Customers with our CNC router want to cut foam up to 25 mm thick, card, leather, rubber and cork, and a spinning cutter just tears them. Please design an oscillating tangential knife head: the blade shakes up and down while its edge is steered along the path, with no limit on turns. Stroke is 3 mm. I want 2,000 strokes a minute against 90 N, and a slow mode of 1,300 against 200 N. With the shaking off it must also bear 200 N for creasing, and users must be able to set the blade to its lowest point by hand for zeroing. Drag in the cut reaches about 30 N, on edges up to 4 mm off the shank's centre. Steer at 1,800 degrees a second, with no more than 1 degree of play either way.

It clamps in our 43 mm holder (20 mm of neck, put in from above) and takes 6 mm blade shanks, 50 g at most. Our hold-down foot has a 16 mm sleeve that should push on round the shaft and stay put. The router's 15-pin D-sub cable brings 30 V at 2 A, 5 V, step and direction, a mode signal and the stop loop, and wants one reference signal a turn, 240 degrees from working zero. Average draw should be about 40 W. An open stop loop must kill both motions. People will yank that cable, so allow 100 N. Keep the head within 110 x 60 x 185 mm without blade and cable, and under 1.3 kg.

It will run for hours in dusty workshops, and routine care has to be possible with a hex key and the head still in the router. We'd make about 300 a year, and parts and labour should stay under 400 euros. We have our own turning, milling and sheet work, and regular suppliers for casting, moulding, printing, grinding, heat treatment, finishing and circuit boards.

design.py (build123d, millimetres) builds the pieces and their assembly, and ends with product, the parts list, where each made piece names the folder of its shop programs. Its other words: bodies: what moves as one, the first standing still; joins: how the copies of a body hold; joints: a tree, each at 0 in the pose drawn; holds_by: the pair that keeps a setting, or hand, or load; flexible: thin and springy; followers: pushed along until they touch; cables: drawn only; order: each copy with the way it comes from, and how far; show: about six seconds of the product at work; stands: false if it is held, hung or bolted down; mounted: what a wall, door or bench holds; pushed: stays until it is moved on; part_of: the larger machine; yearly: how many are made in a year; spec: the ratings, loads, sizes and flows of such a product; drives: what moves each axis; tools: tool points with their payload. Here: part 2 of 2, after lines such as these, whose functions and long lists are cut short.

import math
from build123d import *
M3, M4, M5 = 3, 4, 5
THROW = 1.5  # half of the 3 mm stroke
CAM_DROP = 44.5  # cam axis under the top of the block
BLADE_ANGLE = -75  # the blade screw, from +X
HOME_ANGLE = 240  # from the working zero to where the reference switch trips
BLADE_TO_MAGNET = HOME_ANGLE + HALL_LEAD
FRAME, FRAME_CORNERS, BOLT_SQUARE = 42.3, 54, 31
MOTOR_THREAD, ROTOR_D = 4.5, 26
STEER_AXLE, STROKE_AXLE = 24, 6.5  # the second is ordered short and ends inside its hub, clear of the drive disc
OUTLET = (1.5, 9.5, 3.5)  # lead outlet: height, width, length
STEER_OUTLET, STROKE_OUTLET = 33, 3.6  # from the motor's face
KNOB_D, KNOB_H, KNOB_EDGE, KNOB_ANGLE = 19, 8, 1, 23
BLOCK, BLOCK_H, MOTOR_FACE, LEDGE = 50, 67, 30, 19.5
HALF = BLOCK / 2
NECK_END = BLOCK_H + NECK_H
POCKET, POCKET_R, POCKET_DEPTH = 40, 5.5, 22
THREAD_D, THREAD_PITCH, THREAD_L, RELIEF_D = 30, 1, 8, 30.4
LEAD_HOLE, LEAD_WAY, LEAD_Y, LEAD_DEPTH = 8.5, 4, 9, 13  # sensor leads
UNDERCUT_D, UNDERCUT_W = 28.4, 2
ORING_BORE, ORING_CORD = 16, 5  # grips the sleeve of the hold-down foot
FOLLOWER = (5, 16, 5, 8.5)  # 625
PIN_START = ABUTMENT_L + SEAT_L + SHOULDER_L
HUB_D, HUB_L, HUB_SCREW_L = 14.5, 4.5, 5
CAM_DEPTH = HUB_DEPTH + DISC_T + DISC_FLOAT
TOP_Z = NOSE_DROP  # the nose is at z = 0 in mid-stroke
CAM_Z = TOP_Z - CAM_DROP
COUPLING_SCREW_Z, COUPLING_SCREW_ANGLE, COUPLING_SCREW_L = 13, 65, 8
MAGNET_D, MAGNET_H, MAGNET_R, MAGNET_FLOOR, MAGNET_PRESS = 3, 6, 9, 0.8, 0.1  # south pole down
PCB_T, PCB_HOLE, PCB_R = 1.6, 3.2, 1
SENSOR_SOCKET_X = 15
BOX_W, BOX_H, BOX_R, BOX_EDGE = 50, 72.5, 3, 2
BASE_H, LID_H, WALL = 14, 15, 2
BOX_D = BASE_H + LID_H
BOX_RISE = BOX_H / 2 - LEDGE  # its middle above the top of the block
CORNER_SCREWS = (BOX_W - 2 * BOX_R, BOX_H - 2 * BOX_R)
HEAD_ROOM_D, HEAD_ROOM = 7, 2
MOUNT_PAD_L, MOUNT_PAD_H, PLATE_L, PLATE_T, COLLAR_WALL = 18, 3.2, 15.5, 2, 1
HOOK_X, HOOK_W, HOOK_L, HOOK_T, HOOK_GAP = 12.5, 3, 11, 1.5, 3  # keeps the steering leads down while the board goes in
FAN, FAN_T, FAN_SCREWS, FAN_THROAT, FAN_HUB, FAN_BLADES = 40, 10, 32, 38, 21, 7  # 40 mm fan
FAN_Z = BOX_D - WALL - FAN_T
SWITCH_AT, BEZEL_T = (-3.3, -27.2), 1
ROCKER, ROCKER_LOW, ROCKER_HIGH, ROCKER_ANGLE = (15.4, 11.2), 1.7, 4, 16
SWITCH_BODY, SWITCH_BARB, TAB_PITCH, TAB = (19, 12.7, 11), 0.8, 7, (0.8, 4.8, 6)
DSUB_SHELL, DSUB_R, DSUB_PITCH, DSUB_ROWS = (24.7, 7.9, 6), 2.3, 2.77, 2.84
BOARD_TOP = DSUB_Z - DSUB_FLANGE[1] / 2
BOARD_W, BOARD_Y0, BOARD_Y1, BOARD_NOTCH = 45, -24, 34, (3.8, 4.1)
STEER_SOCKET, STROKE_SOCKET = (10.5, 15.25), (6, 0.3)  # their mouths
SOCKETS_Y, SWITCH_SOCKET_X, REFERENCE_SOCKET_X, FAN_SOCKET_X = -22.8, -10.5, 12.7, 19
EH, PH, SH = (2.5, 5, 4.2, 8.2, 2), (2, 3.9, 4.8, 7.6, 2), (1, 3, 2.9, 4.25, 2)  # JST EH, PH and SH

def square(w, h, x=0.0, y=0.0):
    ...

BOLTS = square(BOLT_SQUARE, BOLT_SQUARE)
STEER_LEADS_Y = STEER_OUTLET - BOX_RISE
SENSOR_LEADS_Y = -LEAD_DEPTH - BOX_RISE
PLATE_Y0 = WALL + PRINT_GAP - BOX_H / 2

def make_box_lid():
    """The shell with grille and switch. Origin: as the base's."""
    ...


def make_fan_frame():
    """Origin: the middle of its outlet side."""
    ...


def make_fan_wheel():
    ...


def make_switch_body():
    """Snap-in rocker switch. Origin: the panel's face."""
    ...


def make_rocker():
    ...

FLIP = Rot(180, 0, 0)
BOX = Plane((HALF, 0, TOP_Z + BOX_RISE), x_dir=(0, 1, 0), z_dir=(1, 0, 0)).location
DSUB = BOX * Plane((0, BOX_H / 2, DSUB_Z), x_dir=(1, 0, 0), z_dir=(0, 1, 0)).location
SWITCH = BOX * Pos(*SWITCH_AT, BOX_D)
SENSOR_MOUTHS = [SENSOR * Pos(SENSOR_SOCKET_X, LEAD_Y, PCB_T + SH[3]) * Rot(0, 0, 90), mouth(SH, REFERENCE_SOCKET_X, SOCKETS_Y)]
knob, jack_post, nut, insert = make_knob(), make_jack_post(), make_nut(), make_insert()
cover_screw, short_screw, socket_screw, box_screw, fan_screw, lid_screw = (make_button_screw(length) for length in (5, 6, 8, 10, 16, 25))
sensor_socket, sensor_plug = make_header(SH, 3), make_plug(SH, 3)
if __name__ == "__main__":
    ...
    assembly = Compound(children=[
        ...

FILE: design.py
        SENSOR_MOUTHS[0] * sensor_socket,  # Upright sensor socket-1
        SENSOR_MOUTHS[1] * sensor_socket,  # Sensor socket-1
        *[place * sensor_plug for place in SENSOR_MOUTHS],  # Sensor plug
        BOX * make_box_lid(),  # Box lid-1
        *[BOX * Pos(x, y, BOX_D - HEAD_ROOM) * lid_screw for x, y in square(*CORNER_SCREWS)],  # Lid screw
        BOX * Pos(0, 0, FAN_Z) * make_fan_frame(),  # Fan frame-1
        BOX * Pos(0, 0, FAN_Z) * make_fan_wheel(),  # Fan wheel-1
        *[BOX * Pos(x, y, BOX_D) * fan_screw for x, y in square(FAN_SCREWS, FAN_SCREWS)],  # Fan screw
        *[BOX * Pos(x, y, FAN_Z) * FLIP * nut for x, y in square(FAN_SCREWS, FAN_SCREWS)],  # Fan nut
        SWITCH * make_switch_body(),  # Switch body-1
        SWITCH * make_rocker(),  # Rocker-1
    ])


# ---------------------------------------------------------------- product
def copies(name, count):
    return [f"{name}-{k + 1}" for k in range(count)]


def put(names, way=None, travel=30):
    return {"put": names if isinstance(names, list) else [names], **({"from": way, "travel": travel} if way else {})}


def heading(angle):
    return [math.cos(math.radians(angle)), math.sin(math.radians(angle)), 0]


def in_box(x, y, z, way):
    """A point of a lead, in the box's coordinates."""
    return ["frame", [HALF + z, x, TOP_Z + BOX_RISE + y], [way[2], way[0], way[1]]]


def wire(d, colour, *points):
    return {"d": d, "finish": f"{colour} plastic", "through": list(points)}


PLUS_X, MINUS_X, PLUS_Y, MINUS_Y, PLUS_Z, MINUS_Z = [1, 0, 0], [-1, 0, 0], [0, 1, 0], [0, -1, 0], [0, 0, 1], [0, 0, -1]
EH_Z, PH_Z, SH_Z = (BOARD_TOP + family[2] / 2 for family in (EH, PH, SH))
PLUGS_Y = SOCKETS_Y - PH[4]
PHASES = list(zip((-3, -1, 1, 3), ("green", "#a9d8a9", "red", "#f0b0b0")))
TAB_Z = BOX_D - SWITCH_BODY[2] - TAB[2] / 2
BESIDE_FAN = (FAN / 2 + BOX_W / 2 - WALL) / 2
UNDER_BOARD, ARCH_Z, HAIRPIN_R, HAIRPIN_Z = 3.6, 14.5, 2.5, 22  # spare length of the leads


def steering_lead(x, colour):
    """Passes under the hook and turns up round the board's open edge, so the board goes in with nothing to thread."""
    y, r = STEER_SOCKET[1] + x, (PH_Z - UNDER_BOARD) / 2
    turn = BOARD_W / 2 - 0.6 - r
    return wire(1.2, colour, in_box(x, STEER_LEADS_Y, FRAME / 2 + OUTLET[0] - HALF, PLUS_Z), in_box(HOOK_X - HOOK_W + x / 2, y, UNDER_BOARD, PLUS_X), in_box(turn, y, UNDER_BOARD, PLUS_X),
                in_box(turn + r, y, UNDER_BOARD + r, PLUS_Z), in_box(turn, y, PH_Z, MINUS_X), in_box(STEER_SOCKET[0] + PH[4], y, PH_Z, MINUS_X))


def stroke_lead(x, colour):
    """Slides into the open notch as the motor goes on, and arches over its driver."""
    z, way = MOTOR_FACE + STROKE_OUTLET - HALF, STROKE_SOCKET[0] + x * EH[0] / PH[0]
    return wire(1.4, colour, in_box(x, FRAME / 2 + OUTLET[0] - CAM_DROP - BOX_RISE, z, PLUS_Y), in_box(x, PLATE_Y0, z, PLUS_Y), in_box(x, BOARD_Y0, PH_Z - 0.6, [0, 1, 0.45]),
                in_box((x + way) / 2, BOARD_Y0 / 2, ARCH_Z, [0.4, 1, 0]), in_box(way, STROKE_SOCKET[1] - EH[4], EH_Z, PLUS_Y))


def sensor_lead(x, colour):
    """A hairpin beside the switch leaves it long enough to be laid into the base while that is still off the block."""
    top, down = TOP_Z - POCKET_DEPTH + PCB_T + SH[3] + SH[4], PLUGS_Y - HAIRPIN_R
    up, start, end = down - 2 * HAIRPIN_R, LEAD_Y + x, REFERENCE_SOCKET_X + x
    return wire(0.7, colour, ["frame", [SENSOR_SOCKET_X, start, top], PLUS_Z], ["frame", [SENSOR_SOCKET_X + HAIRPIN_R, start, top + HAIRPIN_R], PLUS_X],
                in_box(start, SENSOR_LEADS_Y, MOUNT_PAD_H, [0, -0.2, 1]), in_box(end, up, HAIRPIN_Z - HAIRPIN_R, PLUS_Z), in_box(end, up + HAIRPIN_R, HAIRPIN_Z, PLUS_Y),
                in_box(end, down, HAIRPIN_Z - HAIRPIN_R, MINUS_Z), in_box(end, down, SH_Z + HAIRPIN_R, MINUS_Z), in_box(end, PLUGS_Y, SH_Z, PLUS_Y))


def fan_lead(x, colour):
    """Runs round the fan, long enough to lay the lid beside the box."""
    z = BOX_D - WALL - 3 - x
    return wire(0.8, colour, in_box(BESIDE_FAN - 8, FAN / 2, z, PLUS_Y), in_box(BESIDE_FAN - 4, FAN / 2 + 4, z, PLUS_X), in_box(BESIDE_FAN, FAN / 2, z, MINUS_Y),
                in_box(BESIDE_FAN, -FAN / 2, z, MINUS_Y), in_box(FAN_SOCKET_X + x, PLUGS_Y - 4, SH_Z + 4, MINUS_Z), in_box(FAN_SOCKET_X + x, PLUGS_Y, SH_Z, PLUS_Y))


def switch_lead(side):
    """A hairpin beside the fan, long enough to lay the lid beside the box."""
    x, low, high, tab = -0.7 * side - BESIDE_FAN, FAN_Z + 2, BOX_D - WALL - 0.8, SWITCH_AT[0] + side * TAB_PITCH / 2
    r, turn = (high - low) / 2, PLUGS_Y - 5 - side
    end = [in_box(tab - TAB[0] / 2, turn + 1, TAB_Z, PLUS_X)] if side < 0 else [in_box(tab - TAB_PITCH, turn - 1, TAB_Z, PLUS_X), in_box(tab, SWITCH_AT[1] - TAB[1] / 2, TAB_Z, [1, 1, 0])]
    return wire(1.2, "red", in_box(SWITCH_SOCKET_X + side, PLUGS_Y, PH_Z, MINUS_Y), in_box(SWITCH_SOCKET_X - 5, turn, PH_Z + 1, [-1, 0, 0.5]), in_box(x, -FAN / 2, low, PLUS_Y),
                in_box(x, -r, low, PLUS_Y), in_box(x, 0, low + r, PLUS_Z), in_box(x, -r, high, MINUS_Y), in_box(x, -FAN / 2, high, MINUS_Y),
                in_box(SWITCH_SOCKET_X - 7, turn + 1.5, TAB_Z + 4, [0.7, -0.3, -1]), *end)


MOTOR_THREADS = [{"male": False, "d": M3, "pitch": 0.5, "from": [x, y, 0], "to": [x, y, MOTOR_THREAD + 1]} for x, y in BOLTS]
STEER_MOTOR = "stepper motor NEMA 17, 42 x 38, double shaft, 1.8 deg, 1.5 A, 0.36 N m"
STROKE_MOTOR = f"stepper motor NEMA 17, 42 x 30, double shaft, front shaft {STROKE_AXLE}, 1.8 deg, 2.8 A, 0.5 ohm, 0.9 mH, 0.26 N m"
SUPPORT_UNIT = "double-row ball bearing 3801-2RS, 12 x 21 x 7"
FAN_UNIT = "axial fan with brushless motor, 40 x 40 x 10, 24 V 1 W"
SOCKET = "D-sub socket, 15 contacts, right angle, with 4-40 jack posts, 5 A"
ANODISED, SCREW_FINISH = "#9aa2b4 anodised aluminium", "stainless steel"
STEER_PARTS = ["Steering front cap-1", "Steering stator-1", "Steering rear cap-1", "Steering rotor-1"]
STROKE_PARTS = ["Stroke front cap-1", "Stroke stator-1", "Stroke rear cap-1", "Stroke rotor-1"]
BOARD_SOCKETS = [f"{kind} socket-1" for kind in ("Sensor", "Motor", "Stroke", "Switch", "Fan")]

product = {
    "name": "Oscillating tangential knife head",
    "yearly": 300,
    "part_of": "CNC router",
    "stands": False,
    "mounted": ["Housing-1"],
    "pieces": {
        "Housing": {"folder": "housing", "material": "aluminium 7075-T6", "finish": ANODISED,
                    "threads": [{"male": False, "d": THREAD_D, "pitch": THREAD_PITCH, "from": [0, 0, -NECK_END], "to": [0, 0, THREAD_L - NECK_END]}]},
        "Motor flange": {"folder": "motor_flange", "material": "aluminium 7075-T6", "finish": "aluminium"},
        "Stroke shaft": {"folder": "stroke_shaft", "material": "case-hardening steel 16MnCr5", "finish": "steel"},
        "Eccentric": {"folder": "eccentric", "material": "alloy steel 42CrMo4", "finish": "steel"},
        "Drive hub": {"folder": "drive_hub", "material": "free-cutting steel 11SMnPb30", "finish": "steel"},
        "Pilot ring": {"folder": "pilot_ring", "material": "aluminium 6061-T6", "finish": "aluminium"},
        "Coupling": {"folder": "coupling", "material": "aluminium 6061-T6", "finish": "aluminium"},
        **{name: {"folder": folder, "material": "acetal (POM)", "finish": "#d8d28a plastic"}
           for name, folder in {"Lower bush": "lower_bush", "Slider": "slider", "Drive disc": "drive_disc"}.items()},
        "Upper bush": {"folder": "upper_bush", "material": "sintered bronze", "finish": "bronze"},  # its pores hold its oil for life
        "Retainer": {"folder": "retainer", "material": "stainless steel 303", "finish": "#8c897f stainless steel",
                     "threads": [{"male": True, "d": THREAD_D, "pitch": THREAD_PITCH, "from": [0, 0, THREAD_L], "to": [0, 0, UNDERCUT_W]}]},
        "Knob": {"folder": "knob", "material": "aluminium 6061-T6", "finish": ANODISED},
        "Service cover": {"folder": "service_cover", "material": "aluminium 5052-H32", "finish": "#7a3c08 paint"},
        "Box base": {"folder": "box_base", "material": "PA12", "finish": "#262626 plastic"},
        "Clamp plate": {"folder": "clamp_plate", "material": "mild steel S235", "finish": "zinc steel"},
        "Box lid": {"folder": "box_lid", "material": "PA12", "finish": "#262626 plastic"},
        "Control board": {"folder": "control_board", "material": "FR4", "finish": "green plastic"},
        "Sensor board": {"folder": "sensor_board", "material": "FR4", "finish": "green plastic"},
        "Steering front cap": {"bought": STEER_MOTOR, "material": "aluminium", "finish": "aluminium", "grams": 38, "threads": MOTOR_THREADS},
        "Steering stator": {"bought": STEER_MOTOR, "material": "steel", "finish": "black paint", "grams": 150},
        "Steering rear cap": {"bought": STEER_MOTOR, "material": "aluminium", "finish": "aluminium", "grams": 32},
        "Steering rotor": {"bought": STEER_MOTOR, "material": "steel", "finish": "steel", "grams": 55},
        "Stroke front cap": {"bought": STROKE_MOTOR, "material": "aluminium", "finish": "aluminium", "grams": 35, "threads": MOTOR_THREADS},
        "Stroke stator": {"bought": STROKE_MOTOR, "material": "steel", "finish": "black paint", "grams": 105},
        "Stroke rear cap": {"bought": STROKE_MOTOR, "material": "aluminium", "finish": "aluminium", "grams": 30},
        "Stroke rotor": {"bought": STROKE_MOTOR, "material": "steel", "finish": "steel", "grams": 40},
        # Both ball bearings are sealed and greased for life; their balls and seals are drawn as part of the rings
        "Support inner ring": {"bought": SUPPORT_UNIT, "material": "bearing steel 100Cr6", "finish": "steel", "grams": 3},
        "Support outer ring": {"bought": SUPPORT_UNIT, "material": "bearing steel 100Cr6", "finish": "steel", "grams": 6},
        "Follower inner ring": {"bought": "BEARING 625"},
        "Follower outer ring": {"bought": "BEARING 625"},
        "Follower clip": {"bought": "DIN6799 3.2", "flexible": True},
        # No seal: shut in between the retainer's lip and the bush, it preloads the bush, and grips the sleeve of the optional hold-down foot
        "O-ring": {"bought": f"ORING {ORING_BORE}x{ORING_CORD}", "material": "rubber NBR", "finish": "black rubber"},
        "Magnet": {"bought": f"MAGNET {MAGNET_D}x{MAGNET_H}"},
        "Fan frame": {"bought": FAN_UNIT, "material": "PBT-GF30", "finish": "black plastic", "grams": 9},
        "Fan wheel": {"bought": FAN_UNIT, "material": "PBT-GF30", "finish": "#3c3c3c plastic", "grams": 5},
        "Switch body": {"bought": "snap-in rocker switch 19 x 13, on-off, 6 A", "material": "PA6", "finish": "#080808 plastic", "grams": 3},
        "Rocker": {"bought": "snap-in rocker switch 19 x 13, on-off, 6 A", "material": "PA6", "finish": "#080808 plastic", "grams": 1},
        "Socket shell": {"bought": SOCKET, "material": "steel", "finish": "#e6e6e6 nickel", "grams": 3},
        "Socket insert": {"bought": SOCKET, "material": "PBT-GF30", "finish": "#303030 plastic", "grams": 7},
        "Jack post": {"bought": SOCKET, "material": "brass", "finish": "#e6e6e6 nickel", "grams": 1},
        "Motor socket": {"bought": "JST S4B-PH-K header, 2 A", "material": "PA6", "finish": "white plastic", "grams": 0.3},
        "Motor plug": {"bought": "JST PHR-4 plug, 2 A", "material": "PA6", "finish": "white plastic", "grams": 0.3},
        "Stroke socket": {"bought": "JST S4B-EH header, 3 A", "material": "PA6", "finish": "white plastic", "grams": 0.4},
        "Stroke plug": {"bought": "JST EHR-4 plug, 3 A", "material": "PA6", "finish": "white plastic", "grams": 0.4},
        "Switch socket": {"bought": "JST S2B-PH-K header, 2 A", "material": "PA6", "finish": "white plastic", "grams": 0.2},
        "Switch plug": {"bought": "JST PHR-2 plug, 2 A", "material": "PA6", "finish": "white plastic", "grams": 0.2},
        "Fan socket": {"bought": "JST SM02B-SRSS header, 1 A", "material": "PA6", "finish": "white plastic", "grams": 0.1},
        "Fan plug": {"bought": "JST SHR-02V plug, 1 A", "material": "PA6", "finish": "white plastic", "grams": 0.1},
        "Sensor socket": {"bought": "JST SM03B-SRSS header, 1 A", "material": "PA6", "finish": "white plastic", "grams": 0.1},
        "Upright sensor socket": {"bought": "JST BM03B-SRSS header, 1 A", "material": "PA6", "finish": "white plastic", "grams": 0.1},
        "Sensor plug": {"bought": "JST SHR-03V plug, 1 A", "material": "PA6", "finish": "white plastic", "grams": 0.1},
        # Every screw into metal, the blade screw excepted, the fan's nuts and the retainer are set with medium thread-locker, which is not drawn
        "Blade screw": {"bought": "ISO4026 M5x6", "finish": SCREW_FINISH},
        "Hub screw": {"bought": f"ISO4026 M4x{COUPLING_SCREW_L}"},
        "Drive screw": {"bought": f"ISO4026 M3x{HUB_SCREW_L}"},
        "Knob screw": {"bought": "ISO4026 M3x6", "finish": SCREW_FINISH},
        "Steering motor screw": {"bought": "ISO4762 M3x10"},
        "Stroke motor screw": {"bought": "ISO4762 M3x8"},
        "Flange screw": {"bought": "ISO10642 M3x10"},
        **{name: {"bought": f"ISO7380 M3x{length}", "finish": SCREW_FINISH}
           for name, length in {"Cover screw": 5, "Sensor screw": 6, "Board screw": 6, "Socket screw": 8, "Box screw": 10, "Fan screw": 16}.items()},
        "Lid screw": {"bought": "thread-forming screw for plastics 3 x 25, button head, 2 mm key", "material": "stainless steel", "finish": SCREW_FINISH, "grams": 1.4,
                      "threads": [{"male": True, "d": M3, "pitch": -1.1, "from": [0, 0, 0], "to": [0, 0, -25]}]},
        "Fan nut": {"bought": "ISO4032 M3"},
        "Insert": {"bought": "INSERT M3x4"},
    },
    "bodies": {
        "frame": ["Housing-1"],
        "steering drive": ["Steering rotor-1", "Coupling-1", "Slider-1", "Magnet-1", "Hub screw-1", "Knob-1", "Knob screw-1"],
        "blade shaft": ["Stroke shaft-1", "Blade screw-1"],
        "cam": ["Stroke rotor-1", "Drive hub-1", "Drive screw-1", "Drive disc-1", "Eccentric-1", "Support inner ring-1", "Follower inner ring-1", "Follower clip-1", "Knob-2", "Knob screw-2"],
        "follower": ["Follower outer ring-1"],
        "fan wheel": ["Fan wheel-1"],
        "rocker": ["Rocker-1"],
    },
    "joins": [
        ["Upper bush-1", "Housing-1", "press"],
        ["Support inner ring-1", "Eccentric-1", "press"],
        ["Follower inner ring-1", "Eccentric-1", "press"],
        ["Follower clip-1", "Eccentric-1", "snap"],
        ["Magnet-1", "Slider-1", "press"],
        ["Switch body-1", "Box lid-1", "snap"],
        *[[name, "Box base-1", "press"] for name in copies("Insert", 4)],  # knurled, and melted in with a hot tip
        *[[name, "Control board-1", "solder"] for name in ["Socket insert-1", *BOARD_SOCKETS]],
        ["Upright sensor socket-1", "Sensor board-1", "solder"],
        # The plugs are held by their friction locks and pull out by hand
        *[[f"{kind} plug-1", f"{kind} socket-1", "press"] for kind in ("Motor", "Stroke", "Switch", "Fan")],
        ["Sensor plug-1", "Upright sensor socket-1", "press"],
        ["Sensor plug-2", "Sensor socket-1", "press"],
    ],
    "joints": [
        {"name": "steering", "type": "hinge", "on": "frame", "moves": "steering drive", "at": [0, 0, TOP_Z], "axis": PLUS_Z},
        {"name": "stroke", "type": "slide", "on": "steering drive", "moves": "blade shaft", "at": [0, 0, CAM_Z], "axis": PLUS_Z, "range": [-THROW, THROW]},
        {"name": "cam", "type": "hinge", "on": "frame", "moves": "cam", "at": [MOTOR_FACE, 0, CAM_Z], "axis": PLUS_X},
        {"name": "follower", "type": "hinge", "on": "cam", "moves": "follower", "at": [MOTOR_FACE - CAM_DEPTH - PIN_START - FOLLOWER[2] / 2, THROW, CAM_Z], "axis": PLUS_X},
        {"name": "fan", "type": "hinge", "on": "frame", "moves": "fan wheel", "at": [HALF + FAN_Z + FAN_T / 2, 0, TOP_Z + BOX_RISE], "axis": PLUS_X},
        {"name": "switch", "type": "hinge", "on": "frame", "moves": "rocker", "at": list(SWITCH.position), "axis": MINUS_Z, "range": [0, ROCKER_ANGLE],
         "holds_by": ["Rocker-1", "Switch body-1"]},  # by the switch's own over-centre spring
    ],
    "followers": [{"joint": "stroke", "between": ["Stroke shaft-1", "Follower outer ring-1"], "pushed": True}],
    # Both steppers drive directly; their peaks are holding torques, which the drivers reach with a crest of 1.41 times the rated current.
    # The stroke motor's 0.18 N m at 2,000 rpm is worked out from its winding on 29 V (back voltage 13.8 V, reactance 9.4 ohm), not measured.
    # On the 1.5 mm throw, 90 N in mid-stroke asks 0.143 N m with friction and inertia. 200 N is borne only near the dead centres:
    # for creasing, the knob sets the cam on its top dead centre, where the load has no lever, and for zeroing on its bottom one.
    "drives": [
        {"joint": "steering", "by": ["Steering stator-1", "Steering rotor-1"], "rated": 0.24, "peak": 0.36, "speed": 1800, "brake": False},
        {"joint": "cam", "by": ["Stroke stator-1", "Stroke rotor-1"], "rated": 0.18, "peak": 0.26, "speed": 12000, "brake": False},
        {"joint": "fan", "by": ["Fan frame-1", "Fan wheel-1"], "rated": 0.0004, "peak": 0.0008, "speed": 30000, "brake": False},
    ],
    "tools": [{"on": "Stroke shaft-1", "at": [0, 0, 0], "payload_kg": 0.05}],
    # Rails, all from the router through the 15-pin socket J1:
    #   30 V, 2 A at most (pins 1 and 9, ground on 2 and 10): fuse F1, clamp D4, rocker switch (two leads, J6), stop transistor Q1, both drivers.
    #   5 V, 0.03 A (regulator U4 while 30 V is there, else pin 3 through D3): controller U3, the drivers' logic and the Hall switch.
    # Steering motor, 1.5 A rms a phase: driver U1 (step on pin 5, direction on 4; U3 sets its current from the job signal on 13), four leads to J2 (2 A).
    # Stroke motor, 2.8 A rms a phase: driver U2, ramped by U3 from the mode on pin 6, four leads to J3 (3 A).
    # Reference switch: sensor board, three leads to J4 (1 black ground, 2 yellow signal, 3 red 5 V; 3, 2, 1 at the sensor), out on pin 12.
    # Fan, 24 V 0.04 A: R9 and transistor Q3, two leads to J5.
    # The router's stop loop holds pin 11 at 5 V, against 470 ohm. When the button opens it, or the wire breaks or meets ground, Q1 takes the 30 V
    # from both drivers, and their enable inputs fall as well. U3 reads the loop and the rail, and starts nothing again if Q1 has failed to open.
    # There are no brakes and no encoders. U3's firmware is not part of this design.
    "cables": [
        *[lead(x, colour) for lead in (steering_lead, stroke_lead) for x, colour in PHASES],
        sensor_lead(-1, "black"), sensor_lead(0, "yellow"), sensor_lead(1, "red"),
        fan_lead(-0.5, "red"), fan_lead(0.5, "black"),
        switch_lead(-1), switch_lead(1),
    ],
    "order": [
        put("Housing-1"),
        put("Upper bush-1", MINUS_Z, 70),
        {"group": "sensor", "steps": [put("Sensor board-1"), put("Upright sensor socket-1", PLUS_Z, 10)]},
        put("@sensor", PLUS_Z),
        put(copies("Sensor screw", 2), PLUS_Z),
        put("Sensor plug-1", PLUS_Z),
        put("Stroke shaft-1", MINUS_Z, 90),
        put("Lower bush-1", MINUS_Z, 55),
        {"group": "retainer", "steps": [put("Retainer-1"), put("O-ring-1", PLUS_Z, 15)]},
        put("@retainer", MINUS_Z, 35),
        put("Blade screw-1", heading(BLADE_ANGLE), 15),
        {"group": "slider", "steps": [put("Slider-1"), put("Magnet-1", PLUS_Z, 10)]},
        {"group": "coupling", "steps": [put("Coupling-1"), put("@slider", heading(BLADE_ANGLE - BLADE_TO_MAGNET))]},
        {"group": "steering unit", "steps": [
            put(STEER_PARTS),
            put("Motor flange-1", MINUS_Z),
            put(copies("Steering motor screw", 4), MINUS_Z),
            put("@coupling", MINUS_Z),
            put("Hub screw-1", PLUS_Y),
            put("Knob-1", PLUS_Z, 15),
            put("Knob screw-1", heading(BLADE_ANGLE + 180), 15)]},
        put("@steering unit", PLUS_Z, 35),
        put(copies("Flange screw", 2), PLUS_Y, 20),
        # The base goes on before the stroke motor, whose leads would stand in its way
        {"group": "base", "steps": [put("Box base-1"), put(copies("Insert", 4), PLUS_X, 20)]},
        put("@base", PLUS_X, 20),
        put("Clamp plate-1", PLUS_X, 20),
        put(copies("Box screw", 4), PLUS_X),
        {"group": "eccentric", "steps": [
            put("Eccentric-1"),
            put(["Support inner ring-1", "Support outer ring-1"], MINUS_X, 20),
            put(["Follower inner ring-1", "Follower outer ring-1"], MINUS_X, 15),
            put("Follower clip-1", MINUS_Y, 15)]},
        put("@eccentric", PLUS_X, 40),  # pin down; the follower's lead-in lifts the shaft off the lower bush
        put("Pilot ring-1", PLUS_X),
        put("Drive disc-1", PLUS_X),
        {"group": "stroke unit", "steps": [
            put(STROKE_PARTS),
            put("Drive hub-1", MINUS_X, 15),
            put("Drive screw-1", MINUS_Y),
            put("Knob-2", PLUS_X, 15),
            put("Knob screw-2", [0, -math.sin(math.radians(KNOB_ANGLE)), math.cos(math.radians(KNOB_ANGLE))], 15)]},
        put("@stroke unit", PLUS_X, 35),
        put(copies("Stroke motor screw", 4), MINUS_X, 65),
        put("Service cover-1", MINUS_Y, 15),
        put(copies("Cover screw", 4), MINUS_Y, 15),
        {"group": "controller", "steps": [
            put("Control board-1"),
            put(["Socket shell-1", "Socket insert-1", *copies("Jack post", 2)], PLUS_X, 15),
            put(BOARD_SOCKETS, PLUS_X, 15)]},
        put("@controller", PLUS_X, 45),
        put(copies("Board screw", 2) + copies("Socket screw", 2), PLUS_X),
        {"group": "lid", "steps": [
            put("Box lid-1"),
            put(["Fan frame-1", "Fan wheel-1"], MINUS_X),
            put(copies("Fan screw", 4), PLUS_X),
            put(copies("Fan nut", 4), MINUS_X),
            put(["Switch body-1", "Rocker-1"], PLUS_X, 20)]},
        {"put": ["Motor plug-1"], "path": [[0, 5.6, 0], [20, 0, 0]]},
        {"put": ["Stroke plug-1", "Switch plug-1"], "path": [[0, 0, -6], [20, 0, 0]]},
        {"put": ["Sensor plug-2", "Fan plug-1"], "path": [[0, 0, -3.5], [20, 0, 0]]},
        put("@lid", PLUS_X, 40),
        put(copies("Lid screw", 4), PLUS_X),
    ],
    "show": [
        {"move": {"steering": HOME_ANGLE - BLADE_ANGLE, "fan": 360}, "seconds": 0.8},
        {"move": {"steering": -BLADE_ANGLE, "fan": 900}, "seconds": 0.8},
        {"move": {"cam": 1080, "fan": 1980}, "seconds": 1.6, "steady": True},
        {"move": {"steering": 90 - BLADE_ANGLE, "fan": 2340}, "seconds": 0.6},
        {"move": {"cam": 2880, "steering": 360, "fan": 4140}, "seconds": 2.6, "steady": True},
    ],
    "spec": {
        "size": [98, 52, 160 + DSUB_SHELL[2]],
        "grams": 1080,
        "volts": 30,
        "watts": 40,
        "work": [{"drive": "cam", "by": "motor", "out": "stroke", "travel": 2 * THROW, "newtons": 90, "rated": 180}],
        "loads": [{"on": "Stroke shaft-1", "newtons": 200, "way": PLUS_Z, "at": [0, 0, 0]}, {"joint": "steering", "newton_metres": 0.36},
                  {"on": "Box base-1", "newtons": 100, "way": PLUS_X, "at": list(DSUB.position)}],  # a tug on the router's cable
    },
}
